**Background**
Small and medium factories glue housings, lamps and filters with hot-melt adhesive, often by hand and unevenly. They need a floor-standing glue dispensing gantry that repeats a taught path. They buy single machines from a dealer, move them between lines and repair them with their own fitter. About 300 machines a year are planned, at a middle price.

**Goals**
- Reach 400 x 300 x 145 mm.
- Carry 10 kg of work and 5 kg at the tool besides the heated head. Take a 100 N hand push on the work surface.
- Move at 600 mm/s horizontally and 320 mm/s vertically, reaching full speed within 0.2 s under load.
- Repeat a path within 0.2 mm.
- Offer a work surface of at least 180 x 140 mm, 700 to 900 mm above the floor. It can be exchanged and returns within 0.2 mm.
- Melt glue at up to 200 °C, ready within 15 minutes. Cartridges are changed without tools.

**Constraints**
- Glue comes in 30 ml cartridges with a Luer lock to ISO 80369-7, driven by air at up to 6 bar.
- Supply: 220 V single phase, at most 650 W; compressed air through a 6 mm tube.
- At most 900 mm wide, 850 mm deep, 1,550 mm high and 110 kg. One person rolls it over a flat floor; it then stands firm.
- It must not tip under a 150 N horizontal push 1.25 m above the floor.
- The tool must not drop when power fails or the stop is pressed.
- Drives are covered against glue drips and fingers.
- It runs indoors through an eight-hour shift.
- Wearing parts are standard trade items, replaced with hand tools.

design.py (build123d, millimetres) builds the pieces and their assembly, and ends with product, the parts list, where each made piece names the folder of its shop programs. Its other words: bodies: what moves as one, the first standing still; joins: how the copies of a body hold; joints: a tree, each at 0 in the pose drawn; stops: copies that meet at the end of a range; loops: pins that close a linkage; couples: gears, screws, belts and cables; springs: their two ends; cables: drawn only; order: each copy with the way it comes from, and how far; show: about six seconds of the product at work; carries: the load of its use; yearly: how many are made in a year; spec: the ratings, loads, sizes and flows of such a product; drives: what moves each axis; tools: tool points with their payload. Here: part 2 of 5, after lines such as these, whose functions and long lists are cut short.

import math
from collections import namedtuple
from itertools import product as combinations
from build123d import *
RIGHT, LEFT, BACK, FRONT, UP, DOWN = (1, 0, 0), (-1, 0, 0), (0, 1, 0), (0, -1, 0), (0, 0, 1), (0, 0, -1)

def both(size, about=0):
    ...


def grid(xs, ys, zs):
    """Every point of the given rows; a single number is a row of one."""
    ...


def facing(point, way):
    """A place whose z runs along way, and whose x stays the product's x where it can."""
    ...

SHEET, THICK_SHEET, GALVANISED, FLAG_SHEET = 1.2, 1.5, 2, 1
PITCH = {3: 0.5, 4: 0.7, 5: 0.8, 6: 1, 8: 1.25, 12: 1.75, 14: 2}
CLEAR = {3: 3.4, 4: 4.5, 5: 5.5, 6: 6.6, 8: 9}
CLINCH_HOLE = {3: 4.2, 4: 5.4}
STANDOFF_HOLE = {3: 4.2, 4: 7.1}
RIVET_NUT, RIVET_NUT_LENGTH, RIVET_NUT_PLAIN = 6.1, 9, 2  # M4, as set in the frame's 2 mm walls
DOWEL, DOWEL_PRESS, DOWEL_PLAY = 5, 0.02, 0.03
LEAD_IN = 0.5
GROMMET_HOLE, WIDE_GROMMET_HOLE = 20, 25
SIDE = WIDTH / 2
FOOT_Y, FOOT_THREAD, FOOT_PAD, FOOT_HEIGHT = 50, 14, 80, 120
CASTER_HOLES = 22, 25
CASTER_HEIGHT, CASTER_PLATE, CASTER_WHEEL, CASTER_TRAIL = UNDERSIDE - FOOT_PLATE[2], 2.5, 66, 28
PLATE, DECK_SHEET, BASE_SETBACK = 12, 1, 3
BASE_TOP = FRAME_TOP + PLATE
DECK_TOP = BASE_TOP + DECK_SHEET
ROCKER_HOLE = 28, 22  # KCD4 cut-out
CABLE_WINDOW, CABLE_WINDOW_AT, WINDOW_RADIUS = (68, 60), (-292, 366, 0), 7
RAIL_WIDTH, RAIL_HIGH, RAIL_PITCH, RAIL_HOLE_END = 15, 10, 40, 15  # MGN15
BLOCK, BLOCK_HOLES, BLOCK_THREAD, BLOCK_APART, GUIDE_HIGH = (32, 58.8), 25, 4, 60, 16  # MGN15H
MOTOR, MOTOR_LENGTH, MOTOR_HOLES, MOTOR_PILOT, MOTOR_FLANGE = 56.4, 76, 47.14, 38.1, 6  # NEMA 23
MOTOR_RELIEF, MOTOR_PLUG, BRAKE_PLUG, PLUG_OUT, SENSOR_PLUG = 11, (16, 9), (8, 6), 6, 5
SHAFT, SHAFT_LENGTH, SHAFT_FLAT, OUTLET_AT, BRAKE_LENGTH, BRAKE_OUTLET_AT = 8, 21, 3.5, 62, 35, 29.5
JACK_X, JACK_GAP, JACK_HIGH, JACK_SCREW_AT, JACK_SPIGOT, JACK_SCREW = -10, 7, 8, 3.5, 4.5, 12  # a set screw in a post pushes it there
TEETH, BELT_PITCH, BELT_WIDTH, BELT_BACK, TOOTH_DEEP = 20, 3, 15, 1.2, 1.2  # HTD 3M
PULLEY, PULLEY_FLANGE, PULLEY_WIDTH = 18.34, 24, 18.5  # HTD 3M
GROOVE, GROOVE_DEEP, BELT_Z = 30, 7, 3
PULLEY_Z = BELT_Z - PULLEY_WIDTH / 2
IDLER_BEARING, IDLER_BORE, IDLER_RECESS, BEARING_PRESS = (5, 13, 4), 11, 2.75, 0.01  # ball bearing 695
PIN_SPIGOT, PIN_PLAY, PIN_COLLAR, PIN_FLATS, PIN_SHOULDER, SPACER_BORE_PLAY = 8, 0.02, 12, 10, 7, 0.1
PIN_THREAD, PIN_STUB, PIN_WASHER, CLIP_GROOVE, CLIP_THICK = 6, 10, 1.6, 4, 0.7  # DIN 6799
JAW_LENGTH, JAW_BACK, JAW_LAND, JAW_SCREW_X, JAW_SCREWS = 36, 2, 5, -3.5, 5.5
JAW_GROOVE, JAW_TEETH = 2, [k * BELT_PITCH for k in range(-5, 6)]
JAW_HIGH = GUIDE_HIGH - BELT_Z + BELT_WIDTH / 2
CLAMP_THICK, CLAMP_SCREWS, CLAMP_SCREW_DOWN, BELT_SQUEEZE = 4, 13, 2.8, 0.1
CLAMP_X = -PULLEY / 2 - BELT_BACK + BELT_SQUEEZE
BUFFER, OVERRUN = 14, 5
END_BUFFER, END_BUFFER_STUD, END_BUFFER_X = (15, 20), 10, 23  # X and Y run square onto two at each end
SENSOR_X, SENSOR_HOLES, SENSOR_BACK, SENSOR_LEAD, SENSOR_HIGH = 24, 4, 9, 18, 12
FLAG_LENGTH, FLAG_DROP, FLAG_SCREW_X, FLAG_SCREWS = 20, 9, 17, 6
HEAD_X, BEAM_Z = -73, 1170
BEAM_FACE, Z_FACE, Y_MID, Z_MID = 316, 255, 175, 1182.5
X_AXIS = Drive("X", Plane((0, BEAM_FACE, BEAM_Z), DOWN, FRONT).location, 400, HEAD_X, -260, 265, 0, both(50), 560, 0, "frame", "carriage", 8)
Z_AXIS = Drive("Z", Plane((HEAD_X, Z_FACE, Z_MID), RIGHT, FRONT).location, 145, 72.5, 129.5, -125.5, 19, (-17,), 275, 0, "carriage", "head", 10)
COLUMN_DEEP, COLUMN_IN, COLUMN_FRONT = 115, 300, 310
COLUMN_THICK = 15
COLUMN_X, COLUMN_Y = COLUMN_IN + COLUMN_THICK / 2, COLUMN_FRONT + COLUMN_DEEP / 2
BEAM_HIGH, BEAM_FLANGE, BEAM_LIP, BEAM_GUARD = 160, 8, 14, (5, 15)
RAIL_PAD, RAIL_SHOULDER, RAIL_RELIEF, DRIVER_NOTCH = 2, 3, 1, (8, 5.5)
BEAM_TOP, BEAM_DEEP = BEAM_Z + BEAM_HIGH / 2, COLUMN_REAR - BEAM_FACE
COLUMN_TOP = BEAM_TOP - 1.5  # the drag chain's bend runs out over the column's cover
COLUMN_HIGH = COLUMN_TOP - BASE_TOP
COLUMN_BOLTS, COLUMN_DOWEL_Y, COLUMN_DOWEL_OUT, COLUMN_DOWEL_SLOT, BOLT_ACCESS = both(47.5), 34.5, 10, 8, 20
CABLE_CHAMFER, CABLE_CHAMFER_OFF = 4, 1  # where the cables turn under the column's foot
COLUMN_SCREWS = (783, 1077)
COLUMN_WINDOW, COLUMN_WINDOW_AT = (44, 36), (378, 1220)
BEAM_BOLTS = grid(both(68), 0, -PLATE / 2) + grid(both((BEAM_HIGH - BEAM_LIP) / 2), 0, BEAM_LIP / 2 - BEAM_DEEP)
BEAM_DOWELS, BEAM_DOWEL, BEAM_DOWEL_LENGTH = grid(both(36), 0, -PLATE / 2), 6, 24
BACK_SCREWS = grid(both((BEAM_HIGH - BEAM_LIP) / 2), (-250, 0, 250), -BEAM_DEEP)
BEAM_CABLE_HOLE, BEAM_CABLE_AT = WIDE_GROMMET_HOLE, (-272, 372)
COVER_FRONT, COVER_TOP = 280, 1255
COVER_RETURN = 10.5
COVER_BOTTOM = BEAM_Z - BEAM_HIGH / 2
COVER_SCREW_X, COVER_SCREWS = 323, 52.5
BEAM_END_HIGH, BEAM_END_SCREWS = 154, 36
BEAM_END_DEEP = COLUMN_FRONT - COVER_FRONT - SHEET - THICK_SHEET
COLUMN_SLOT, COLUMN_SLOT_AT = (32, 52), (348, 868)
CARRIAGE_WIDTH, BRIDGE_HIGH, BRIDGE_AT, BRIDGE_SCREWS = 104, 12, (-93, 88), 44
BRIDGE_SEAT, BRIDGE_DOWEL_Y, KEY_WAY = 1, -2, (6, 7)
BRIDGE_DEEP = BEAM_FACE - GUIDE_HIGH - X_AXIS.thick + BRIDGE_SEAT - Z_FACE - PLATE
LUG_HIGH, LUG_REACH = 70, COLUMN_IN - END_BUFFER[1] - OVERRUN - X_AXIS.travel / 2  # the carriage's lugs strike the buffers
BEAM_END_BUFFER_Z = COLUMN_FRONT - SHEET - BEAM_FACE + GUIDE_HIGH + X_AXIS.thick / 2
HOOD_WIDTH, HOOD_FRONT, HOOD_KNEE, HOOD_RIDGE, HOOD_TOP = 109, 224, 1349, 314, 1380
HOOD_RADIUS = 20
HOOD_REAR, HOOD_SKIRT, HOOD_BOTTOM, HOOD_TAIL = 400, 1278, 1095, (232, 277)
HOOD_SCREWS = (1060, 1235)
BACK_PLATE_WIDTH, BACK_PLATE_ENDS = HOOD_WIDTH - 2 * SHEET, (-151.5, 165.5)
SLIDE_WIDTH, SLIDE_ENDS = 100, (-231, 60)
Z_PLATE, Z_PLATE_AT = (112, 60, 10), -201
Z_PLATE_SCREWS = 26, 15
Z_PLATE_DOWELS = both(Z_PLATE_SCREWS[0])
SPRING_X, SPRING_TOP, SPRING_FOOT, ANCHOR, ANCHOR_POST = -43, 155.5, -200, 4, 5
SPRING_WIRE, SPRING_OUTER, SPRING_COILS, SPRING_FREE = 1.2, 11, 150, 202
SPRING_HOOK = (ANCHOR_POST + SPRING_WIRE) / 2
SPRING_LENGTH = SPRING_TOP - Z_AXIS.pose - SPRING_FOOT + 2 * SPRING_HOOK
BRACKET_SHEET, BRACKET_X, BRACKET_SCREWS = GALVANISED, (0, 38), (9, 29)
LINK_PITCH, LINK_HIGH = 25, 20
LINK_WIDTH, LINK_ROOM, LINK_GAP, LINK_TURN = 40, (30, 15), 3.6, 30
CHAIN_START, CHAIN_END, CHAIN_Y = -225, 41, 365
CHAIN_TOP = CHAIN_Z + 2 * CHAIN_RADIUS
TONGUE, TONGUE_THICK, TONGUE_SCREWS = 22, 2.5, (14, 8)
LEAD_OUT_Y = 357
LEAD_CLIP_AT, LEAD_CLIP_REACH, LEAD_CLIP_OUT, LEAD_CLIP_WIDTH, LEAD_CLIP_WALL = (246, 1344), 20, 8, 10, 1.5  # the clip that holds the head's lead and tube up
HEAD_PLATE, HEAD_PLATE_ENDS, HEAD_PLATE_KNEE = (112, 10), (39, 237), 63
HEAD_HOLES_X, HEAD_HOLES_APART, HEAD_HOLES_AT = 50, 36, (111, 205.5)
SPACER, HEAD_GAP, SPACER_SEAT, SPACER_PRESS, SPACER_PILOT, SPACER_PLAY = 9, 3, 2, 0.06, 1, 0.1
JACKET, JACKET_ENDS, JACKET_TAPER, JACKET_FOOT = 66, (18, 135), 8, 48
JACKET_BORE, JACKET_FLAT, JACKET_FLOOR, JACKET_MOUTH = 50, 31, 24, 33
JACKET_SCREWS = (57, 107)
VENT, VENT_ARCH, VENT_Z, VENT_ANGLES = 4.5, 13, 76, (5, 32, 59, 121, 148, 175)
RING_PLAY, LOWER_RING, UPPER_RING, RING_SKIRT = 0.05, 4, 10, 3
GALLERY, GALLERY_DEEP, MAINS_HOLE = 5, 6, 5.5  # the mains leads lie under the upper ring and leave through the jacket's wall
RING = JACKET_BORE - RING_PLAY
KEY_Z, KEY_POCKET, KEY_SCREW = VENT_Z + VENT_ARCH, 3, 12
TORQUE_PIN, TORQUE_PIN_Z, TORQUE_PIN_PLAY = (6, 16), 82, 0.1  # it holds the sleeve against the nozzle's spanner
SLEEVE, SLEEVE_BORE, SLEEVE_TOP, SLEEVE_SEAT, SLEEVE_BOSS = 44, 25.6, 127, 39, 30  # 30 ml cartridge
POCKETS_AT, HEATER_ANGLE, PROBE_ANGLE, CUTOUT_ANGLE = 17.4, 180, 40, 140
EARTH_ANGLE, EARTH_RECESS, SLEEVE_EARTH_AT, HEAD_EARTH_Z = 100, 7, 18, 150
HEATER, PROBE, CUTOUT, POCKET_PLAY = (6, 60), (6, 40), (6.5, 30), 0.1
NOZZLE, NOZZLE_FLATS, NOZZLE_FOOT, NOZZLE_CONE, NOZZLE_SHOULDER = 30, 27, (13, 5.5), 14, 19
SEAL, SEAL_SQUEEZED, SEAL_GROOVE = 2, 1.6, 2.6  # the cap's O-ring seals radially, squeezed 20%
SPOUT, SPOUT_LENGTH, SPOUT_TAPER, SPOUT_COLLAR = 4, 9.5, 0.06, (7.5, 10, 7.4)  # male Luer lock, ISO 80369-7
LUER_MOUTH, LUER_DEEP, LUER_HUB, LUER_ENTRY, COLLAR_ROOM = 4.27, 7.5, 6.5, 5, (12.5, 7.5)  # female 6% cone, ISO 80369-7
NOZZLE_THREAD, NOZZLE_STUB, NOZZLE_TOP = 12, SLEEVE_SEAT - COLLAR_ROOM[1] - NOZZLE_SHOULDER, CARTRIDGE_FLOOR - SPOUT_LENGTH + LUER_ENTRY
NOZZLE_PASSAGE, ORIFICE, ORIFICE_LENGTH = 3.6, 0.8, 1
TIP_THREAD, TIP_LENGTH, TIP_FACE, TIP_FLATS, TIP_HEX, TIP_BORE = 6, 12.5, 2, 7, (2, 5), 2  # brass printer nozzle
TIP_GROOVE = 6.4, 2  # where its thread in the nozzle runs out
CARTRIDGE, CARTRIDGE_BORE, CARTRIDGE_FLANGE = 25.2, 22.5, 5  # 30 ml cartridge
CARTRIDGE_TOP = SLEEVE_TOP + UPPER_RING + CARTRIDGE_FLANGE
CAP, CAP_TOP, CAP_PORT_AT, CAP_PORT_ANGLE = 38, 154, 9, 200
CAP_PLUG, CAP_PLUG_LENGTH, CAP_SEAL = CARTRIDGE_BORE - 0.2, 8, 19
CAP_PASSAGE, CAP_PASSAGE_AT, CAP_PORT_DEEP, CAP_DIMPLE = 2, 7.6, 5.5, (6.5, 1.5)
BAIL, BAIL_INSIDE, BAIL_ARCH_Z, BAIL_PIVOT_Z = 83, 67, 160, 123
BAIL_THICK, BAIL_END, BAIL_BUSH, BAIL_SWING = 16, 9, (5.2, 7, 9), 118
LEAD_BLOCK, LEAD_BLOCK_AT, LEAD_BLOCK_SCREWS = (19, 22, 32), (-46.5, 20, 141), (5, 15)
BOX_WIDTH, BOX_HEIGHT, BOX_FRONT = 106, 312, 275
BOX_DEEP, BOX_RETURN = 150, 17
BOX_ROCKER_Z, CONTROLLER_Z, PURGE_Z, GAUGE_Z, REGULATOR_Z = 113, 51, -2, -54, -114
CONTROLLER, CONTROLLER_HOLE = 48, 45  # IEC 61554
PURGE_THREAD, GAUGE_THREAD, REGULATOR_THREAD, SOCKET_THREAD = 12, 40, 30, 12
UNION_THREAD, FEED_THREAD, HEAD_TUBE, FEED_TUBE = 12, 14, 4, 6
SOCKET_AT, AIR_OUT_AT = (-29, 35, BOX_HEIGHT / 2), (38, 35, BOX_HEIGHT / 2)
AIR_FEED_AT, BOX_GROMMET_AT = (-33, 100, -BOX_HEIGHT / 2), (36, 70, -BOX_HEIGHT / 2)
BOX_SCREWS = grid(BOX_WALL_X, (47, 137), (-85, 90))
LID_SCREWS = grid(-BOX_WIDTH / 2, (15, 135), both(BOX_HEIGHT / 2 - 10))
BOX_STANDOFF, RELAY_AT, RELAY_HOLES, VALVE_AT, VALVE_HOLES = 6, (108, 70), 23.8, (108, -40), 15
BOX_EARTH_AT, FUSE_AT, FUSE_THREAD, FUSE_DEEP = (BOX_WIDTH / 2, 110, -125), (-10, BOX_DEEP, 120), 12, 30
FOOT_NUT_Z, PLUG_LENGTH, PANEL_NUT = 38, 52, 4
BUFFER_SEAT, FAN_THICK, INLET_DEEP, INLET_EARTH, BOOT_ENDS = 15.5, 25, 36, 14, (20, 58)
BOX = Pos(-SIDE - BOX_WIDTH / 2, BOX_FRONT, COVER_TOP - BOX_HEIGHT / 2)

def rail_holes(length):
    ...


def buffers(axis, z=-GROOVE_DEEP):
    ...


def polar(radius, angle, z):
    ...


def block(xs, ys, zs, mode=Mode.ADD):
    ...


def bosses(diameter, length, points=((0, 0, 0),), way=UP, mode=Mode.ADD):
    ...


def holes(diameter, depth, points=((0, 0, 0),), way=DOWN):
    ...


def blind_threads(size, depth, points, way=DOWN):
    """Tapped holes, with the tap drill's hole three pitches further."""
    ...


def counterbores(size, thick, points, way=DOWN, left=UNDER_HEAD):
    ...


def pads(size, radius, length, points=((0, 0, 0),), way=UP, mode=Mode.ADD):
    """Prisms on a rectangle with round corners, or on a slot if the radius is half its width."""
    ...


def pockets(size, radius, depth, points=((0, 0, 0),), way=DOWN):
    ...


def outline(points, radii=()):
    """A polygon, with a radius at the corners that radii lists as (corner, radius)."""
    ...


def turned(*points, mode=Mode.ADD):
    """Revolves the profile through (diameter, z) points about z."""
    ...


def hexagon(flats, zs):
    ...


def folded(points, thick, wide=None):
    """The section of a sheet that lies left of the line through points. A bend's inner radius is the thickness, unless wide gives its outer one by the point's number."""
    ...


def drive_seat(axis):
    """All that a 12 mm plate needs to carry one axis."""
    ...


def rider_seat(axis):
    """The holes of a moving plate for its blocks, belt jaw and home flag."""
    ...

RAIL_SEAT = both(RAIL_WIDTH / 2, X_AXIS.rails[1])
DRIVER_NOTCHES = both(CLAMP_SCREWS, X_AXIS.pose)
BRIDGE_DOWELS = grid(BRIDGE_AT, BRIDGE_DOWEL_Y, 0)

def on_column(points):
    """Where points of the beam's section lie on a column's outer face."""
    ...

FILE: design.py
def make_column():
    half = COLUMN_DEEP / 2
    with BuildPart() as column:
        pads((COLUMN_THICK, COLUMN_DEEP), 0, COLUMN_HIGH)
        pockets(COLUMN_WINDOW, WINDOW_RADIUS, COLUMN_THICK, [(COLUMN_THICK / 2, COLUMN_WINDOW_AT[0] - COLUMN_Y, COLUMN_WINDOW_AT[1] - BASE_TOP)], LEFT)
        holes(CLEAR[6], COLUMN_THICK, on_column(BEAM_BOLTS), LEFT)
        holes(BEAM_DOWEL + DOWEL_PLAY, COLUMN_THICK, on_column(BEAM_DOWELS), LEFT)
        blind_threads(8, 19, grid(0, COLUMN_BOLTS, 0), UP)
        holes(BEAM_DOWEL - DOWEL_PRESS, BEAM_DOWEL_LENGTH - COLUMN_DOWEL_OUT, [(0, COLUMN_DOWEL_Y, 0)], UP)
        with BuildSketch(facing((-COLUMN_THICK / 2, CABLE_WINDOW_AT[1] - COLUMN_Y, -CABLE_CHAMFER_OFF), RIGHT)):
            SlotOverall(CABLE_WINDOW[1], 2 * (CABLE_CHAMFER + CABLE_CHAMFER_OFF))
        extrude(amount=CABLE_CHAMFER + CABLE_CHAMFER_OFF / 2, taper=45, mode=Mode.SUBTRACT)
        for y, way in ((-half, BACK), (half, FRONT)):
            blind_threads(4, 8, grid(0, y, [z - BASE_TOP for z in COLUMN_SCREWS]), way)
        blind_threads(5, 10, grid(0, -half, both(BEAM_END_SCREWS, BEAM_Z - BASE_TOP)), BACK)
    return column.part


def column_cover(way):
    """Its origin is on the deck, in the middle of its outer face; the legs point along way."""
    half, leg, high = COLUMN_DEEP / 2 + SHEET, way * (SIDE - COLUMN_IN), COLUMN_TOP + SHEET - DECK_TOP
    screw_x = way * (SIDE - COLUMN_X)
    extrude(folded([(leg, half), (0, half), (0, -half), (leg, -half)][::way], SHEET), high - 2 * SHEET, UP)
    extrude(Plane.XZ * folded([(leg, high), (0, high), (0, 0)][::way], SHEET), half - 2 * SHEET, both=True)
    holes(CLEAR[4], 2 * half, grid(screw_x, -half, [z - DECK_TOP for z in COLUMN_SCREWS]), BACK)
    holes(CLEAR[5], SHEET, grid(screw_x, -half, both(BEAM_END_SCREWS, BEAM_Z - DECK_TOP)), BACK)


def make_left_column_cover():
    with BuildPart() as cover:
        column_cover(1)
        with Locations(BOX.position - Vector(-SIDE, COLUMN_Y, DECK_TOP)):
            holes(CLINCH_HOLE[4], 2 * SHEET, BOX_SCREWS, RIGHT)
        pockets(COLUMN_SLOT, 8, SHEET, [(0, COLUMN_SLOT_AT[0] - COLUMN_Y, COLUMN_SLOT_AT[1] - DECK_TOP)], RIGHT)
    return cover.part


def make_right_column_cover():
    with BuildPart() as cover:
        column_cover(-1)
    return cover.part


def beam_section():
    """The extruded channel, open to the rear, with the belt's groove and two pads for the rails in its face. Two ribs narrow the carriage's slots against fingers."""
    half, inner, lip = BEAM_HIGH / 2, BEAM_HIGH / 2 - BEAM_FLANGE, BEAM_HIGH / 2 - BEAM_LIP
    rib, out = half - BEAM_GUARD[0], BEAM_GUARD[1]
    near, far = RAIL_SEAT[0] - RAIL_SHOULDER, RAIL_SEAT[1]
    side = [(GROOVE / 2, -GROOVE_DEEP), (GROOVE / 2, 0), (near, 0), (near, RAIL_PAD), (far, RAIL_PAD), (far, -RAIL_RELIEF), (rib, -RAIL_RELIEF), (rib, out), (half, out),
            (half, -BEAM_DEEP), (lip, -BEAM_DEEP), (lip, BEAM_LIP - BEAM_DEEP), (inner, BEAM_LIP - BEAM_DEEP), (inner, -PLATE)]
    return side + [(-x, z) for x, z in side[::-1]]


def make_beam():
    with BuildPart() as beam:
        extrude(Plane.XZ * outline(beam_section()), COLUMN_IN, both=True)
        for way in (-1, 1):  # each rail's milled seat, with the shoulder that it is pushed against
            block([way * x for x in RAIL_SEAT], both(COLUMN_IN), (0, RAIL_PAD), Mode.SUBTRACT)
        for y in DRIVER_NOTCHES:  # the way to the belt clamp's screws
            block(both(BEAM_GUARD[0], -BEAM_HIGH / 2), both(DRIVER_NOTCH[0] / 2, y), both(DRIVER_NOTCH[1], BEAM_GUARD[1]), Mode.SUBTRACT)
        drive_seat(X_AXIS)
        for y, way in ((-COLUMN_IN, BACK), (COLUMN_IN, FRONT)):
            blind_threads(6, 13, [(x, y, z) for x, _, z in BEAM_BOLTS], way)
            holes(BEAM_DOWEL - DOWEL_PRESS, BEAM_DOWEL_LENGTH / 2, [(x, y, z) for x, _, z in BEAM_DOWELS], way)
        blind_threads(4, 8, BACK_SCREWS, UP)
        holes(BEAM_CABLE_HOLE, BEAM_FLANGE, [(-BEAM_HIGH / 2, BEAM_CABLE_AT[0], BEAM_FACE - BEAM_CABLE_AT[1])], RIGHT)
        holes(4, BEAM_FLANGE, grid(-BEAM_HIGH / 2, CHAIN_START - TONGUE_SCREWS[0], both(TONGUE_SCREWS[1], BEAM_FACE - CHAIN_Y)), RIGHT)
    return beam.part


def make_beam_end():
    """Its origin is on the column's face, at the machine's side."""
    with BuildPart() as end:
        block((COLUMN_IN - SIDE, 0), both(BEAM_END_HIGH / 2), (0, BEAM_END_DEEP))
        counterbores(5, BEAM_END_DEEP, grid(COLUMN_X - SIDE, both(BEAM_END_SCREWS), BEAM_END_DEEP), left=16)
        blind_threads(4, 8, grid(COVER_SCREW_X - SIDE, both(COVER_SCREWS), BEAM_END_DEEP))
        blind_threads(4, END_BUFFER_STUD + 1, grid(COLUMN_IN - SIDE, both(END_BUFFER_X), BEAM_END_BUFFER_Z), RIGHT)
    return end.part


def make_beam_cover():
    top, bottom = COVER_TOP - BEAM_Z, COVER_BOTTOM - BEAM_Z
    with BuildPart() as cover:
        extrude(Plane.YZ * folded([(COVER_RETURN, top), (0, top), (0, bottom), (COVER_RETURN, bottom)], THICK_SHEET), SIDE, both=True)
        holes(CLEAR[4], THICK_SHEET, grid(both(COVER_SCREW_X), 0, both(COVER_SCREWS)), BACK)
    return cover.part


def make_beam_back():
    with BuildPart() as back:
        with BuildSketch():
            RectangleRounded(BEAM_HIGH, 2 * COLUMN_IN - 1, 2)
            with Locations(*((x, y) for x, y, _ in BACK_SCREWS)):
                Circle(CLEAR[4] / 2, mode=Mode.SUBTRACT)
            with Locations((0, X_AXIS.motor + 20)), GridLocations(12, 0, 7, 1):
                SlotOverall(60, 5, rotation=90, mode=Mode.SUBTRACT)  # vents behind the motor
        extrude(amount=SHEET)
    return back.part


def make_x_carriage():
    """Each bridge stands in a rebate at one end."""
    thick, half = X_AXIS.thick, CARRIAGE_WIDTH / 2
    top, bottom = BRIDGE_AT[0] - BRIDGE_HIGH / 2, BRIDGE_AT[1] + BRIDGE_HIGH / 2
    side = [(bottom, half), (LUG_HIGH / 2, half), (LUG_HIGH / 2, LUG_REACH), (-LUG_HIGH / 2, LUG_REACH), (-LUG_HIGH / 2, half), (top, half)]
    with BuildPart() as carriage:
        extrude(outline(side + [(x, -y) for x, y in side[::-1]], [(p, 10) for p in grid(both(LUG_HIGH / 2), both(half), 0)]), thick)
        pockets((BRIDGE_HIGH + 2 * DOWEL_PLAY, CARRIAGE_WIDTH), 0, BRIDGE_SEAT, grid(BRIDGE_AT, 0, thick))
        rider_seat(X_AXIS)
        holes(CLEAR[5], thick, grid(BRIDGE_AT, both(BRIDGE_SCREWS), thick))
        holes(DOWEL - DOWEL_PRESS, thick, BRIDGE_DOWELS, UP)
    return carriage.part


def make_carriage_bridge():
    with BuildPart() as bridge:
        pads((BRIDGE_HIGH, CARRIAGE_WIDTH), 0, BRIDGE_DEEP)
        holes(CLEAR[5], BRIDGE_DEEP, grid(0, both(BRIDGE_SCREWS), BRIDGE_DEEP))
        holes(DOWEL - DOWEL_PRESS, BRIDGE_DEEP, [(0, BRIDGE_DOWEL_Y, BRIDGE_DEEP)])
        pockets((BRIDGE_HIGH, KEY_WAY[0]), 0, KEY_WAY[1], [(0, Z_AXIS.belt + JACK_X, BRIDGE_DEEP)])  # the way to the Z belt's tension screw
    return bridge.part


# ---------------------------------------------------------------- made pieces: Z unit


def make_z_back_plate():
    half = BACK_PLATE_WIDTH / 2
    with BuildPart() as plate:
        block(both(half), BACK_PLATE_ENDS, (-PLATE, 0))
        drive_seat(Z_AXIS)
        holes(5, PLATE, grid(both(BRIDGE_SCREWS), [BEAM_Z - x - Z_MID for x in BRIDGE_AT], 0))
        holes(DOWEL + DOWEL_PLAY, PLATE, [(y, BEAM_Z - x - Z_MID, 0) for x, y, _ in BRIDGE_DOWELS])
        holes(5, PLATE, buffers(Z_AXIS, 0))
        holes(ANCHOR, PLATE, [(SPRING_X, SPRING_TOP, 0)])
        blind_threads(4, 7, grid(BRACKET_SCREWS, BACK_PLATE_ENDS[1], -PLATE / 2), FRONT)
        for x, way in ((-half, RIGHT), (half, LEFT)):
            blind_threads(3, 6, grid(x, [z - Z_MID for z in HOOD_SCREWS], -PLATE / 2), way)
    return plate.part


def make_z_slide():
    with BuildPart() as slide:
        block(both(SLIDE_WIDTH / 2), SLIDE_ENDS, (0, Z_AXIS.thick))
        rider_seat(Z_AXIS)
        holes(5, Z_AXIS.thick, grid(both(Z_PLATE_SCREWS[0]), both(Z_PLATE_SCREWS[1], Z_PLATE_AT), Z_AXIS.thick))
        holes(DOWEL - DOWEL_PRESS, Z_AXIS.thick, grid(Z_PLATE_DOWELS, Z_PLATE_AT, Z_AXIS.thick))
        holes(ANCHOR, Z_AXIS.thick, [(SPRING_X, SPRING_FOOT, Z_AXIS.thick)])
    return slide.part


def make_z_plate():
    thick = Z_PLATE[2]
    with BuildPart() as plate:
        pads(Z_PLATE[:2], 1, thick)
        counterbores(5, thick, grid(both(Z_PLATE_SCREWS[0]), both(Z_PLATE_SCREWS[1]), thick))
        holes(DOWEL + DOWEL_PLAY, thick, grid(Z_PLATE_DOWELS, 0, thick))
        for diameter, depth in ((5, thick), (SPACER + SPACER_PLAY, SPACER_PILOT)):
            holes(diameter, depth, grid(both(HEAD_HOLES_X), both(HEAD_HOLES_APART / 2), thick))
    return plate.part


def on_hood(y, z):
    """The hood's origin is the middle of its lower front edge."""
    return y - HOOD_FRONT, z - HOOD_BOTTOM


HOOD_LINE = [on_hood(*p) for p in ((HOOD_REAR, HOOD_SKIRT), (HOOD_REAR, HOOD_TOP), (HOOD_RIDGE, HOOD_TOP), (HOOD_FRONT, HOOD_KNEE), (HOOD_FRONT, HOOD_BOTTOM))]


def make_z_hood():
    with BuildPart() as hood:
        extrude(Plane.YZ * folded(HOOD_LINE, SHEET, {3: HOOD_RADIUS}), BACK_PLATE_WIDTH / 2, both=True)
    return hood.part


def hood_side():
    """Its tail runs down behind the Z plate, beside belt and idler."""
    (front, rear), foot = HOOD_TAIL, Z_MID + BACK_PLATE_ENDS[0]
    tail = [on_hood(*p) for p in ((front, HOOD_BOTTOM), (front, foot), (rear, foot), (rear, HOOD_SKIRT))]
    extrude(outline(HOOD_LINE + tail, [(HOOD_LINE[3], HOOD_RADIUS), *((p, 2 * SHEET) for p in HOOD_LINE[1:3] + tail)]), SHEET)
    holes(CLEAR[3], SHEET, [(*on_hood(Z_FACE + PLATE / 2, z), SHEET) for z in HOOD_SCREWS])


def make_z_left_side():
    with BuildPart() as side:
        hood_side()
        holes(WIDE_GROMMET_HOLE, SHEET, [(*on_hood(LEAD_OUT_Y, CHAIN_TOP), SHEET)])
        holes(CLINCH_HOLE[3], SHEET, [(*on_hood(*LEAD_CLIP_AT), SHEET)])
    return side.part


def make_z_right_side():
    with BuildPart() as side:
        hood_side()
        gate = (LINK_WIDTH + 6, 2 * (CHAIN_TOP + LINK_HIGH / 2 + 3 - HOOD_SKIRT))
        pockets(gate, 3, SHEET, [(*on_hood(CHAIN_Y, HOOD_SKIRT), SHEET)])  # for the drag chain
    return side.part


BRACKET_NUTS = grid(CHAIN_END - TONGUE_SCREWS[0], both(TONGUE_SCREWS[1], CHAIN_Y - Z_FACE), 0)


def make_chain_bracket():
    """Its origin is on the back plate's top edge, at the rail's seat."""
    reach = CHAIN_Y + LINK_WIDTH / 2 - Z_FACE
    with BuildPart() as bracket:
        pads((BRACKET_X[1] - BRACKET_X[0], reach), 3, BRACKET_SHEET, [(sum(BRACKET_X) / 2, reach / 2, 0)])
        holes(CLEAR[4], BRACKET_SHEET, grid(BRACKET_SCREWS, PLATE / 2, BRACKET_SHEET))
        holes(CLINCH_HOLE[4], BRACKET_SHEET, BRACKET_NUTS, UP)
    return bracket.part


def make_z_spring():
    with BuildPart() as spring:
        bosses(SPRING_OUTER, SPRING_LENGTH)
        holes(SPRING_OUTER - 2 * SPRING_WIRE, SPRING_LENGTH, way=UP)
        holes(ANCHOR_POST, SPRING_OUTER, grid(0, -SPRING_OUTER / 2, (SPRING_HOOK, SPRING_LENGTH - SPRING_HOOK)), BACK)  # the hooks' eyes
    return spring.part


# ---------------------------------------------------------------- made pieces: belt drive

BEARING_Z = (PULLEY_Z + IDLER_RECESS, PULLEY_Z + PULLEY_WIDTH - IDLER_BEARING[2])
CLIP_Z = BEARING_Z[1] + IDLER_BEARING[2] + 0.15
PIN_FOOT, PIN_TOP = GROOVE_DEEP - PLATE, CLIP_Z + GROOVE_DEEP + 2.4


def make_idler_pin():
    """z = 0 is the groove's floor. A nut behind the plate draws the collar down; the bearings' inner rings slide on."""
    spigot, seat, relief = PIN_SPIGOT - PIN_PLAY, IDLER_BEARING[0] - PIN_PLAY / 2, PIN_THREAD - 1.4
    step, run_out, end = PIN_FOOT + 0.4, PIN_FOOT - PIN_WASHER, PIN_FOOT - PIN_STUB
    shoulder, clip = BEARING_Z[0] + GROOVE_DEEP, CLIP_Z + GROOVE_DEEP
    with BuildPart() as pin:
        turned((0, end), (relief, end), (PIN_THREAD, end + 0.7), (PIN_THREAD, run_out), (relief, run_out), (relief, step), (spigot - 0.8, step), (spigot, step + 0.4), (spigot, 0),
               (PIN_COLLAR, 0), (PIN_COLLAR, 2), (PIN_SHOULDER, 2), (PIN_SHOULDER, shoulder), (seat, shoulder), (seat, clip), (CLIP_GROOVE, clip),
               (CLIP_GROOVE, clip + CLIP_THICK + 0.1), (seat, clip + CLIP_THICK + 0.1), (seat, PIN_TOP - 0.4), (seat - 0.8, PIN_TOP), (0, PIN_TOP))
        for way in (-1, 1):
            block(both(PIN_COLLAR), (way * PIN_FLATS / 2, way * PIN_COLLAR), (0, 2), Mode.SUBTRACT)
    return pin.part


def make_jack_post():
    """z = 0 is the plate's back. It is pressed in with its flats facing the motor."""
    spigot = PIN_SPIGOT + 1.5 * DOWEL_PRESS
    with BuildPart() as post:
        turned((0, -JACK_SPIGOT), (spigot - 2 * LEAD_IN, -JACK_SPIGOT), (spigot, LEAD_IN - JACK_SPIGOT), (spigot, 0), (PIN_COLLAR, 0), (PIN_COLLAR, JACK_HIGH), (0, JACK_HIGH))
        for way in (-1, 1):
            block(both(PIN_COLLAR), (way * PIN_FLATS / 2, way * PIN_COLLAR), (0, JACK_HIGH), Mode.SUBTRACT)
        holes(4, PIN_FLATS, [(0, -PIN_FLATS / 2, JACK_SCREW_AT)], BACK)
    return post.part


def make_idler_spacer():
    """It stands between the bearings' inner rings."""
    return make_ring(IDLER_BEARING[0] + SPACER_BORE_PLAY, PIN_SHOULDER, BEARING_Z[1] - BEARING_Z[0] - IDLER_BEARING[2])


def make_belt_jaw():
    """Its origin is on the belt's centre line, under the moving plate. The land limits the belt's squeeze."""
    tips = -PULLEY / 2
    with BuildPart() as jaw:
        block((tips, JAW_BACK), both(JAW_LENGTH / 2), (-JAW_HIGH, 0))
        block((CLAMP_X, tips), both(JAW_LENGTH / 2), (-JAW_LAND, 0))
        pockets((JAW_GROOVE, 2 * (JAW_HIGH - JAW_LAND)), JAW_GROOVE / 2, TOOTH_DEEP, grid(tips, JAW_TEETH, -JAW_HIGH), RIGHT)
        holes(3, JAW_BACK - CLAMP_X, grid(CLAMP_X, both(CLAMP_SCREWS), -CLAMP_SCREW_DOWN), RIGHT)
        blind_threads(4, 8, grid(JAW_SCREW_X, both(JAW_SCREWS), 0))
    return jaw.part


def make_belt_clamp():
    with BuildPart() as clamp:
        block((-CLAMP_THICK, 0), both(JAW_LENGTH / 2), (-JAW_HIGH, 0))
        holes(CLEAR[3], CLAMP_THICK, grid(0, both(CLAMP_SCREWS), -CLAMP_SCREW_DOWN), LEFT)
    return clamp.part


def make_home_flag():
    blade = SENSOR_X + FLAG_SHEET / 2 - FLAG_SCREW_X
    with BuildPart() as flag:
        extrude(Plane.XZ * folded([(blade, -FLAG_DROP), (blade, 0), (-5, 0)], FLAG_SHEET), FLAG_LENGTH / 2, both=True)
        holes(CLEAR[3], FLAG_SHEET, grid(0, both(FLAG_SCREWS), 0))
    return flag.part


# ---------------------------------------------------------------- made pieces: heated head

HEAD_HOLES = grid(both(HEAD_HOLES_X), JACKET_FLAT, [z for at in HEAD_HOLES_AT for z in both(HEAD_HOLES_APART / 2, at)])
HEAD_SCREWS = [p for p in HEAD_HOLES if p[2] < JACKET_ENDS[1]]
HEAD_BACK = JACKET_FLAT + HEAD_PLATE[1]
BARREL_SCREWS = grid(0, HEAD_BACK, JACKET_SCREWS)
BLOCK_SCREWS = grid(LEAD_BLOCK_AT[0], HEAD_BACK, [LEAD_BLOCK_AT[2] + z for z in LEAD_BLOCK_SCREWS])
HEAD_EARTH, SLEEVE_EARTH = (0, JACKET_FLAT, HEAD_EARTH_Z), polar(SLEEVE_EARTH_AT, EARTH_ANGLE, SLEEVE_TOP)
MAINS_Z = SLEEVE_TOP + GALLERY_DEEP / 2
ELEMENTS = ((HEATER, HEATER_ANGLE, POCKET_PLAY), (PROBE, PROBE_ANGLE, POCKET_PLAY), (CUTOUT, CUTOUT_ANGLE, -POCKET_PLAY))  # the cut-out's silicone is squeezed, for the heat


def make_head_plate():
    half, (bottom, top) = HEAD_PLATE[0] / 2, HEAD_PLATE_ENDS
    side = [(JACKET_FLAT, bottom), (half, HEAD_PLATE_KNEE), (half, top)]
    with BuildPart() as plate:
        with BuildSketch(Plane.XZ.offset(-HEAD_BACK)):
            Polygon(*side, *((-x, z) for x, z in side[::-1]), align=None)
        extrude(amount=HEAD_PLATE[1])
        holes(CLEAR[5], HEAD_PLATE[1], HEAD_HOLES, BACK)
        holes(SPACER - SPACER_PRESS, SPACER_SEAT, [(x, HEAD_BACK, z) for x, _, z in HEAD_SCREWS], FRONT)
        holes(3, HEAD_PLATE[1], [HEAD_EARTH], BACK)
        with Locations(*(facing(p, BACK) for p in BARREL_SCREWS + BLOCK_SCREWS)):
            CounterSinkHole(CLEAR[4] / 2, 4.5, HEAD_PLATE[1], 90)
    return plate.part


def make_head_spacer():
    """It is pressed into the head plate, and its other end is the head's pilot in the Z plate."""
    bore, length, edge = CLEAR[5], SPACER_SEAT + HEAD_GAP + SPACER_PILOT, 0.3
    with BuildPart() as spacer:
        turned((bore, 0), (SPACER - 2 * edge, 0), (SPACER, edge), (SPACER, length), (bore, length))
    return spacer.part


def make_jacket():
    bottom, top = JACKET_ENDS
    wall = (JACKET - JACKET_BORE) / 2
    with BuildPart() as jacket:
        turned((JACKET_MOUTH, bottom), (JACKET_FOOT, bottom), (JACKET, bottom + JACKET_TAPER), (JACKET, top),
               (JACKET_BORE + 2 * LEAD_IN, top), (JACKET_BORE, top - LEAD_IN), (JACKET_BORE, JACKET_FLOOR), (JACKET_MOUTH, JACKET_FLOOR))
        block(both(JACKET), (JACKET_FLAT, JACKET), JACKET_ENDS, Mode.SUBTRACT)
        holes(4, wall, grid(0, JACKET_FLAT, JACKET_SCREWS), FRONT)
        holes(TORQUE_PIN[0] + TORQUE_PIN_PLAY, wall, [(0, JACKET_FLAT, TORQUE_PIN_Z)], FRONT)
        holes(4, wall + 1, [(0, -JACKET / 2, KEY_Z)], BACK)
        holes(MAINS_HOLE, wall + 1, [polar(JACKET / 2, CUTOUT_ANGLE, MAINS_Z)], polar(-1, CUTOUT_ANGLE, 0))
        holes(5, JACKET, [(-JACKET / 2, 0, BAIL_PIVOT_Z)], RIGHT)
        for angle in VENT_ANGLES:
            x, rise, _ = polar(VENT_ARCH, angle, 0)
            with Locations(Rot(0, 0, math.degrees(2 * x / JACKET))):
                holes(VENT, wall + 1, [(0, -JACKET / 2, VENT_Z + rise)], BACK)
    return jacket.part


def make_lower_ring():
    bore = SLEEVE_BOSS + RING_PLAY
    with BuildPart() as ring:
        turned((bore, 0), (RING - 2 * LEAD_IN, 0), (RING, LEAD_IN), (RING, LOWER_RING), (bore, LOWER_RING))
    return ring.part

def make_sleeve():
    shoulder, (collar, deep) = JACKET_FLOOR + LOWER_RING, COLLAR_ROOM
    with BuildPart() as sleeve:
        turned((NOZZLE_THREAD, NOZZLE_SHOULDER), (SLEEVE_BOSS - 2 * LEAD_IN, NOZZLE_SHOULDER), (SLEEVE_BOSS, NOZZLE_SHOULDER + LEAD_IN), (SLEEVE_BOSS, shoulder), (SLEEVE, shoulder), (SLEEVE, SLEEVE_TOP),
               (SLEEVE_BORE + 0.8, SLEEVE_TOP), (SLEEVE_BORE, SLEEVE_TOP - 0.4), (SLEEVE_BORE, SLEEVE_SEAT), (collar, SLEEVE_SEAT), (collar, SLEEVE_SEAT - deep), (NOZZLE_THREAD, SLEEVE_SEAT - deep))
        for (diameter, length), angle, play in ELEMENTS:
            holes(diameter + play, length, [polar(POCKETS_AT, angle, SLEEVE_TOP)])
        holes(CLEAR[4], KEY_POCKET, [(0, -SLEEVE / 2, KEY_Z)], BACK)
        holes(TORQUE_PIN[0] + 2 * TORQUE_PIN_PLAY, TORQUE_PIN[1] + TORQUE_PIN_PLAY, [(0, JACKET_FLAT, TORQUE_PIN_Z)], FRONT)
        blind_threads(3, 7, [SLEEVE_EARTH])
    return sleeve.part


def make_upper_ring():
    """Its skirt centres the sleeve's top in the jacket. It roofs the mains leads, holds heater, probe and cut-out down by their rims, and is keyed by the earth screw's head."""
    skirt = SLEEVE + RING_PLAY
    with BuildPart() as ring:
        turned((SLEEVE_BORE, 0), (skirt, 0), (skirt, LEAD_IN - RING_SKIRT), (skirt + 2 * LEAD_IN, -RING_SKIRT), (RING, -RING_SKIRT), (RING, UPPER_RING), (SLEEVE_BORE, UPPER_RING))
        with BuildSketch():
            SlotArc(Edge.make_circle(POCKETS_AT, start_angle=EARTH_ANGLE, end_angle=HEATER_ANGLE), GALLERY)
        extrude(amount=GALLERY_DEEP, mode=Mode.SUBTRACT)
        holes(EARTH_RECESS, GALLERY_DEEP, [polar(SLEEVE_EARTH_AT, EARTH_ANGLE, 0)], UP)
        for angle, depth in ((CUTOUT_ANGLE, GALLERY_DEEP), (PROBE_ANGLE, UPPER_RING)):  # the leads' ways out, clear of the cartridge's flange
            with Locations(Rot(0, 0, angle)):
                pockets((2 * (RING / 2 - POCKETS_AT) + GALLERY, GALLERY), GALLERY / 2, RING_SKIRT + depth, [(RING / 2, 0, -RING_SKIRT)], UP)
    return ring.part


def make_nozzle():
    """Its hub stands inside the cartridge's Luer collar, and seals on the spout's cone. The tip's inner end seals on the floor of its threaded hole."""
    stub, relief, cone = NOZZLE_SHOULDER + NOZZLE_STUB, NOZZLE_SHOULDER + 2 * PITCH[NOZZLE_THREAD], NOZZLE_TOP - LUER_DEEP
    with BuildPart() as nozzle:
        turned((TIP_THREAD, NOZZLE_FOOT[1]), NOZZLE_FOOT, (NOZZLE, NOZZLE_CONE), (NOZZLE, NOZZLE_SHOULDER), (NOZZLE_THREAD - 2.5, NOZZLE_SHOULDER), (NOZZLE_THREAD - 2.5, relief),
               (NOZZLE_THREAD, relief), (NOZZLE_THREAD, stub - 1), (NOZZLE_THREAD - 2, stub), (LUER_HUB, stub), (LUER_HUB, NOZZLE_TOP - 0.3), (LUER_HUB - 0.6, NOZZLE_TOP),
               (LUER_MOUTH, NOZZLE_TOP), (LUER_MOUTH - SPOUT_TAPER * LUER_DEEP, cone), (NOZZLE_PASSAGE, cone), (NOZZLE_PASSAGE, TIP_LENGTH),
               (TIP_GROOVE[0], TIP_LENGTH), (TIP_GROOVE[0], TIP_LENGTH - TIP_GROOVE[1]), (TIP_THREAD, TIP_LENGTH - TIP_GROOVE[1]))
        for way in (-1, 1):
            block(both(NOZZLE), (way * NOZZLE_FLATS / 2, way * NOZZLE), (0, stub), Mode.SUBTRACT)
    return nozzle.part


def make_air_cap():
    """Its origin is the face that lies on the cartridge. The thumb screw's tip sits in the dimple, and swings out past the port."""
    high, floor = CAP_TOP - CARTRIDGE_TOP, CARTRIDGE_BORE - 2 * SEAL_SQUEEZED
    lower, upper = both(SEAL_GROOVE / 2, -CAP_PLUG_LENGTH / 2)
    with BuildPart() as cap:
        turned((0, -CAP_PLUG_LENGTH), (CAP_PLUG - 1, -CAP_PLUG_LENGTH), (CAP_PLUG, 0.5 - CAP_PLUG_LENGTH), (CAP_PLUG, lower), (floor, lower), (floor, upper), (CAP_PLUG, upper),
               (CAP_PLUG, 0), (CAP, 0), (CAP, high - 1), (CAP - 2, high), (0, high))
        holes(*CAP_DIMPLE, [(0, 0, high)])
        blind_threads(5, CAP_PORT_DEEP, [polar(CAP_PORT_AT, CAP_PORT_ANGLE, high)])
        holes(CAP_PASSAGE, CAP_PLUG_LENGTH + high - CAP_PORT_DEEP - 2, [polar(CAP_PASSAGE_AT, CAP_PORT_ANGLE, -CAP_PLUG_LENGTH)], UP)
    return cap.part


def make_bail():
    """Its origin is the centre of its arch."""
    leg = BAIL_ARCH_Z - BAIL_PIVOT_Z + BAIL_END
    with BuildPart() as bail:
        with BuildSketch(Plane.XZ):
            for width, mode in ((BAIL, Mode.ADD), (BAIL_INSIDE, Mode.SUBTRACT)):
                Circle(width / 2, mode=mode)
                Rectangle(width, leg, align=(Align.CENTER, Align.MAX), mode=mode)
        extrude(amount=BAIL_THICK / 2, both=True)
        holes(BAIL_BUSH[1] + 0.1, BAIL, [(-BAIL / 2, 0, BAIL_END - leg)], RIGHT)
        holes(6, BAIL / 2, [(0, 0, BAIL / 2)])
    return bail.part


def make_bail_bush():
    bore, outside, length = BAIL_BUSH
    with BuildPart() as bush:
        bosses(outside, length)
        holes(bore, length, way=UP)
    return bush.part


def make_lead_block():
    with BuildPart() as lead_block:
        pads(LEAD_BLOCK[:2], 0, LEAD_BLOCK[2])
        blind_threads(8, 8, [(0, 0, LEAD_BLOCK[2])])
        blind_threads(4, 8, grid(0, LEAD_BLOCK[1] / 2, LEAD_BLOCK_SCREWS), FRONT)
    return lead_block.part


# ---------------------------------------------------------------- made pieces: side box

BOX_STANDOFFS = [p for (y, z), apart in ((RELAY_AT, RELAY_HOLES), (VALVE_AT, VALVE_HOLES)) for p in grid(BOX_WIDTH / 2, y, both(apart, z))]


def make_side_box():
    right, left, top = BOX_WIDTH / 2, SHEET - BOX_WIDTH / 2, BOX_HEIGHT / 2
    with BuildPart() as box:
        extrude(folded([(left, 0), (right, 0), (right, BOX_DEEP), (left, BOX_DEEP)], SHEET), top - 2 * SHEET, both=True)
        ends = folded([(left, BOX_RETURN - top), (left, -top), (right, -top), (right, top), (left, top), (left, top - BOX_RETURN)], SHEET)
        extrude(Plane.XZ.offset(-BOX_DEEP / 2) * ends, BOX_DEEP / 2 - 2 * SHEET, both=True)
        for y in (0, BOX_DEEP - SHEET):
            block((left, right - 3 * SHEET), (y, y + SHEET), both(top))
        pockets(ROCKER_HOLE, 0, SHEET, [(0, 0, BOX_ROCKER_Z)], BACK)
        pockets((CONTROLLER_HOLE,) * 2, 0, SHEET, [(0, 0, CONTROLLER_Z)], BACK)
        for thread, z in ((PURGE_THREAD, PURGE_Z), (GAUGE_THREAD, GAUGE_Z), (REGULATOR_THREAD, REGULATOR_Z)):
            holes(thread + 0.3, SHEET, [(0, 0, z)], BACK)
        holes(SOCKET_THREAD + 0.3, SHEET, [SOCKET_AT])
        holes(FUSE_THREAD + 0.3, SHEET, [FUSE_AT], FRONT)
        holes(UNION_THREAD + 0.3, SHEET, [AIR_OUT_AT])
        holes(FEED_THREAD + 0.3, SHEET, [AIR_FEED_AT], UP)
        holes(GROMMET_HOLE, SHEET, [BOX_GROMMET_AT], UP)
        holes(CLEAR[4], SHEET, BOX_SCREWS, RIGHT)
        holes(CLINCH_HOLE[3], 2 * SHEET, LID_SCREWS, RIGHT)
        holes(STANDOFF_HOLE[4], SHEET, BOX_STANDOFFS, LEFT)
        holes(4, SHEET, [BOX_EARTH_AT], LEFT)
    return box.part


def make_box_lid():
    with BuildPart() as lid:
        with BuildSketch():
            with Locations((BOX_DEEP / 2, 0)):
                RectangleRounded(BOX_DEEP, BOX_HEIGHT, 1)
            with Locations(*((y, z) for _, y, z in LID_SCREWS)):
                Circle(CLEAR[3] / 2, mode=Mode.SUBTRACT)
            with Locations((110, 70)), GridLocations(0, 10, 1, 6):
                SlotOverall(50, 3, mode=Mode.SUBTRACT)  # vents
        extrude(amount=SHEET)
    return lid.part


# ---------------------------------------------------------------- bought pieces: standard parts

CAP_HEAD = {3: (5.5, 2.5), 4: (7, 3), 5: (8.5, 4), 6: (10, 5), 8: (13, 6)}  # head, key
BUTTON_HEAD = {3: (5.7, 1.65, 2), 4: (7.6, 2.2, 2.5), 5: (9.5, 2.75, 3)}  # head, height, key


def socket(key, zs):
    corners = [polar(key / math.sqrt(3), 60 * k, zs[0]) for k in range(6)]
    extrude(Face(Wire.make_polygon(corners)), zs[1] - zs[0], UP, mode=Mode.SUBTRACT)


def shank(size, length):
    tip = 0.12 * size
    return [(0, -length), (size - 2 * tip, -length), (size, tip - length)]


def make_cap_screw(size, length):
    head, key = CAP_HEAD[size]
    with BuildPart() as screw:
        turned(*shank(size, length), (size, 0), (head, 0), (head, 0.9 * size), (0.9 * head, size), (0, size))
        socket(key, (0.45 * size, size))
    return screw.part


def make_button_screw(size, length):
    head, high, key = BUTTON_HEAD[size]
    with BuildPart() as screw:
        turned(*shank(size, length), (size, 0), (head, 0), (head, 0.15 * high), (0.9 * head, 0.4 * high), (0.48 * head, high), (0, high))
        socket(key, (0.4 * high, high))
    return screw.part


def make_countersunk_screw(size, length):
    with BuildPart() as screw:
        turned(*shank(size, length), (size, -0.62 * size), (2.24 * size, 0), (0, 0))
        socket(BUTTON_HEAD[size][2], (-0.44 * size, 0))
    return screw.part


def make_set_screw(size, length):
    with BuildPart() as screw:
        turned(*shank(size, length), (size, 0), (0, 0))
        socket(size / 2, (-size / 2, 0))
    return screw.part


def make_nut(size, flats, high):
    with BuildPart() as nut:
        hexagon(flats, (0, high))
        holes(size, high, way=UP)
    return nut.part


def make_lock_nut(size, flats, high, overall):
    with BuildPart() as nut:
        hexagon(flats, (0, high))
        bosses(0.92 * flats, overall)
        holes(size, overall, way=UP)
    return nut.part


def make_rivet_nut():
    """Flush headed. The bulge that setting raises behind the wall is left out"""
    with BuildPart() as nut:
        bosses(RIVET_NUT, RIVET_NUT_LENGTH, way=DOWN)
        holes(4.8, RIVET_NUT_PLAIN)
        holes(4, RIVET_NUT_LENGTH)
    return nut.part


def make_clinch_nut(size):
    body, high = {3: (6.3, 1.5), 4: (7.9, 2)}[size]
    with BuildPart() as nut:
        turned((size, -0.9), (CLINCH_HOLE[size], -0.9), (CLINCH_HOLE[size], 0), (body, 0), (body, high), (size, high))
    return nut.part


def make_ring(bore, outside, length):
    with BuildPart() as ring:
        bosses(outside, length)
        holes(bore, length, way=UP)
    return ring.part


def make_pin(diameter, length):
    tip = diameter / 10
    with BuildPart() as pin:
        turned((0, 0), (diameter - 2 * tip, 0), (diameter, tip), (diameter, length - tip), (diameter - 2 * tip, length), (0, length))
    return pin.part


def make_stud(size, length):
    with BuildPart() as stud:
        turned((0, 0), (size, 0), (size, length - 0.4), (size - 0.8, length), (0, length))
    return stud.part


def make_e_clip():
    with BuildPart() as clip:
        bosses(9, CLIP_THICK)
        holes(CLIP_GROOVE, CLIP_THICK, way=UP)
        block((0, 5), both(1.7), (0, CLIP_THICK), Mode.SUBTRACT)
    return clip.part


def make_o_ring(bore):
    with BuildPart() as ring:
        Torus((bore + SEAL) / 2, SEAL / 2)
    return ring.part


# ---------------------------------------------------------------- bought pieces: drives


def make_rail(length):
    with BuildPart() as rail:
        block(both(RAIL_WIDTH / 2), both(length / 2), (0, RAIL_HIGH))
        for x in both(RAIL_WIDTH / 2):
            block(both(1.2, x), both(length / 2), (5.5, 8), Mode.SUBTRACT)
        holes(3.5, RAIL_HIGH, grid(0, rail_holes(length), RAIL_HIGH))
        holes(6, 4.5, grid(0, rail_holes(length), RAIL_HIGH))
    return rail.part


def make_guide_block():
    along = both(BLOCK[1] / 2)
    with BuildPart() as guide:
        block(both(BLOCK[0] / 2), both(21.7), (4, GUIDE_HIGH))
        block(both(BLOCK[0] / 2 - 0.3), along, (4, GUIDE_HIGH - 0.4))
        block(both(RAIL_WIDTH / 2 + 0.05), along, (0, RAIL_HIGH + 0.05), Mode.SUBTRACT)
        for x in both(RAIL_WIDTH / 2):
            block(both(1.15, x), along, (5.55, 7.95))
        holes(3, BLOCK_THREAD, grid(both(BLOCK_HOLES / 2), both(BLOCK_HOLES / 2), GUIDE_HIGH))
    return guide.part


def motor_can(top, length):
    half, corner = MOTOR / 2, 10.5
    side = [(half, corner - half), (half, half - corner), (half - corner, half)]
    quarter = side + [(corner - half, half)]
    extrude(Pos(0, 0, top) * outline(quarter + [(-x, -y) for x, y in quarter]), length, DOWN)
    holes(MOTOR_RELIEF, length, grid(both(MOTOR_HOLES / 2), both(MOTOR_HOLES / 2), top))


def plug_socket(plug, down):
    """The keyed socket on a motor's or brake's side."""
    pads([s + 2 for s in plug], 0, PLUG_OUT / 2, [(-MOTOR / 2, 0, -down)], LEFT)
    pockets(plug, 0, PLUG_OUT / 2, [(-MOTOR / 2, 0, -down)], LEFT)


def make_plug(size, length):
    with BuildPart() as plug:
        pads(size, 0, length)
    return plug.part


def make_motor():
    with BuildPart() as motor:
        motor_can(-MOTOR_FLANGE, MOTOR_LENGTH - MOTOR_FLANGE)
        pads((MOTOR, MOTOR), 4, MOTOR_FLANGE, way=DOWN)
        bosses(MOTOR_PILOT, 1.6)
        plug_socket(MOTOR_PLUG, OUTLET_AT)
        holes(5, MOTOR_FLANGE, grid(both(MOTOR_HOLES / 2), both(MOTOR_HOLES / 2), 0))
        holes(SHAFT + 0.1, MOTOR_LENGTH - 2, [(0, 0, 1.6)])
        holes(28.6, 48.2, [(0, 0, -13.9)])
    return motor.part


def make_rotor():
    with BuildPart() as rotor:
        bosses(SHAFT, SHAFT_LENGTH + MOTOR_LENGTH - 4, [(0, 0, SHAFT_LENGTH)], DOWN)
        bosses(28, 48, [(0, 0, -14)], DOWN)
        block((SHAFT_FLAT, SHAFT), both(SHAFT), (SHAFT_LENGTH - 16, SHAFT_LENGTH), Mode.SUBTRACT)
    return rotor.part


def make_brake():
    with BuildPart() as brake:
        motor_can(0, BRAKE_LENGTH)
        plug_socket(BRAKE_PLUG, BRAKE_OUTLET_AT)
    return brake.part


def toothed_wheel():
    bosses(PULLEY, PULLEY_WIDTH)
    holes(1.94, PULLEY_WIDTH, [polar(PULLEY / 2 - 0.25, 360 * k / TEETH, 0) for k in range(TEETH)], UP)
    bosses(PULLEY_FLANGE, 1, grid(0, 0, (0, PULLEY_WIDTH - 1)))


def make_pulley():
    with BuildPart() as pulley:
        toothed_wheel()
        holes(SHAFT, PULLEY_WIDTH, way=UP)
        for way in (RIGHT, BACK):
            holes(4, PULLEY, [(0, 0, PULLEY_WIDTH / 2)], way)
    return pulley.part


def make_idler_wheel():
    seat, deep = IDLER_BEARING[1] - BEARING_PRESS, IDLER_BEARING[2]
    with BuildPart() as wheel:
        toothed_wheel()
        holes(IDLER_BORE, PULLEY_WIDTH, way=UP)
        holes(seat, deep + IDLER_RECESS, way=UP)
        holes(seat, deep, [(0, 0, PULLEY_WIDTH)])
    return wheel.part


def make_belt(axis):
    """The belt's corded back, which lies on the pulley's tips; its teeth are left out."""
    run = abs(axis.motor - axis.idler)
    with BuildPart() as belt:
        with BuildSketch():
            SlotCenterToCenter(run, PULLEY + 2 * BELT_BACK, rotation=90)
            SlotCenterToCenter(run, PULLEY, rotation=90, mode=Mode.SUBTRACT)
        extrude(amount=BELT_WIDTH / 2, both=True)
    return belt.part


def make_buffer():
    with BuildPart() as buffer:
        turned((CLEAR[5], 0), (BUFFER, 0), (BUFFER, 20), (BUFFER - 2, 21), (9, 21), (9, BUFFER_SEAT), (CLEAR[5], BUFFER_SEAT))
    return buffer.part


def make_end_buffer():
    diameter, length = END_BUFFER
    with BuildPart() as buffer:
        turned(*shank(4, END_BUFFER_STUD), (4, 0), (diameter, 0), (diameter, length - 1), (diameter - 2, length), (0, length))
    return buffer.part


def make_home_sensor():
    with BuildPart() as sensor:
        block(both(6.7), (-SENSOR_BACK - 4, 3), (0, 3))
        for x in both(4.85):
            block(both(1.85, x), both(3), (0, SENSOR_HIGH))
        holes(3.2, 3, grid(both(SENSOR_HOLES), -SENSOR_BACK, 3))
    return sensor.part


def make_spring_anchor():
    with BuildPart() as anchor:
        turned(*shank(ANCHOR, 8), (ANCHOR, 0), (ANCHOR_POST, 0), (ANCHOR_POST, 13.6), (7, 13.6), (7, 15.4), (0, 15.4))
        socket(2.5, (13, 15.4))
    return anchor.part


LINK_LAYERS = (LINK_ROOM[0] / 2, 17.4, 17.6, LINK_WIDTH / 2)  # inner cheek, then outer cheek


def inner_cheeks(length):
    for way in (-1, 1):
        near, far, _, edge = (way * y for y in LINK_LAYERS)
        bosses(LINK_HIGH, abs(far - near), [(0, near, 0)], (0, way, 0))
        bosses(6, abs(edge - near), [(0, near, 0)], (0, way, 0))
        block((0, length), (near, far), both(LINK_HIGH / 2))


def outer_cheeks(pin, length):
    for way in (-1, 1):
        _, _, near, edge = (way * y for y in LINK_LAYERS)
        bosses(LINK_HIGH, abs(edge - near), [(pin, near, 0)], (0, way, 0))
        block((pin - length, pin), (near, edge), both(LINK_HIGH / 2))
    holes(6.2, LINK_WIDTH, [(pin, -LINK_WIDTH / 2, 0)], BACK)


def make_chain_link():
    """A link with its lid snapped shut. It bends toward +z until its cheeks meet; the floors butt when it is straight."""
    with BuildPart() as link:
        outer_cheeks(LINK_PITCH, LINK_PITCH - LINK_GAP)
        holes(LINK_HIGH + 0.4, LINK_WIDTH, [(0, -LINK_WIDTH / 2, 0)], BACK)
        inner_cheeks(LINK_PITCH - LINK_GAP)
        holes(LINK_HIGH + 0.4, 2 * LINK_LAYERS[1], [(LINK_PITCH, -LINK_LAYERS[1], 0)], BACK)
        block(both(2, LINK_PITCH / 2), both(LINK_WIDTH / 2), both(LINK_HIGH / 2))
        block((LINK_GAP, LINK_PITCH - LINK_GAP), both(LINK_ROOM[0] / 2 - 0.2), (0, LINK_HIGH / 2))
        block((0.1, LINK_PITCH - 0.1), both(LINK_ROOM[0] / 2 - 0.2), (-LINK_HIGH / 2, 0))
        block((0, LINK_PITCH), both(LINK_ROOM[0] / 2), both(LINK_ROOM[1] / 2), Mode.SUBTRACT)
    return link.part


def tie_comb(x):
    """The teeth at a tongue's end, to which the cables are tied."""
    pockets((8, 2), 0, LINK_HIGH, grid(x, range(-12, 13, 6), LINK_HIGH / 2))


def make_chain_foot():
    with BuildPart() as end:
        outer_cheeks(0, TONGUE)
        block((-TONGUE, -7.5), both(LINK_WIDTH / 2), (-LINK_HIGH / 2, TONGUE_THICK - LINK_HIGH / 2))
        holes(CLEAR[4], LINK_HIGH, grid(-TONGUE_SCREWS[0], both(TONGUE_SCREWS[1]), 0))
        tie_comb(-TONGUE)
    return end.part


def make_chain_head():
    with BuildPart() as end:
        inner_cheeks(TONGUE)
        block((7.5, TONGUE), both(LINK_ROOM[0] / 2), (LINK_HIGH / 2 - TONGUE_THICK, LINK_HIGH / 2))
        holes(CLEAR[4], LINK_HIGH, grid(TONGUE_SCREWS[0], both(TONGUE_SCREWS[1]), 0), UP)
        tie_comb(TONGUE)
    return end.part


# ---------------------------------------------------------------- bought pieces: cabinet fittings

AXLE = (-CASTER_TRAIL, 0, CASTER_WHEEL / 2)


def on_axle(y):
    return [(AXLE[0], y, AXLE[2])]


def make_caster_fork():
    race = CASTER_HEIGHT - 14
    leg = outline([(-39, race), (29, race), (27, race - 6), (4, 52), (-19, 25), (-39, 22)], [((-19, 25), 8), ((-39, 22), 8)])
    with BuildPart() as fork:
        pads((60, 66), 4, CASTER_PLATE, [(0, 0, CASTER_HEIGHT)], DOWN)
        holes(CLEAR[6], CASTER_PLATE, grid(both(CASTER_HOLES[0]), both(CASTER_HOLES[1]), CASTER_HEIGHT))
        bosses(50, 14, [(0, 0, race)])
        block((-39, 29), both(16.5), (race - 2.5, race))
        for y in (-14, 16.5):
            extrude(Plane.XZ.offset(-y) * leg, 2.5, FRONT)
        holes(8, 40, on_axle(-20), BACK)
    return fork.part


def make_caster_axle():
    with BuildPart() as axle:
        bosses(8, 33, on_axle(-16.5), BACK)
        for y in (-19.5, 16.5):
            with BuildSketch(facing(on_axle(y)[0], BACK)):
                RegularPolygon(13 / 2, 6, major_radius=False)
            extrude(amount=3)
    return axle.part


def make_caster_hub():
    with BuildPart() as hub:
        bosses(46, 27.6, on_axle(-13.8), BACK)
        holes(36, 2, on_axle(-13.8) + on_axle(11.8), BACK)
        bosses(16, 27.6, on_axle(-13.8), BACK)
        holes(8.1, 40, on_axle(-20), BACK)
    return hub.part


def make_caster_tyre():
    with BuildPart() as tyre:
        bosses(CASTER_WHEEL, 26, on_axle(-13), BACK)
        fillet(tyre.edges().filter_by(GeomType.CIRCLE), 5)
        holes(46, 26, on_axle(-13), BACK)
    return tyre.part


def make_levelling_foot():
    with BuildPart() as foot:
        turned((0, 4), (FOOT_PAD, 4), (FOOT_PAD, 13), (FOOT_PAD - 8, 18), (34, 27), (FOOT_THREAD, 28), (FOOT_THREAD, FOOT_HEIGHT - 1.5), (FOOT_THREAD - 3, FOOT_HEIGHT), (0, FOOT_HEIGHT))
        hexagon(21, (27, FOOT_NUT_Z))
    return foot.part


def make_foot_pad():
    with BuildPart() as pad:
        bosses(FOOT_PAD - 3, 4)
    return pad.part
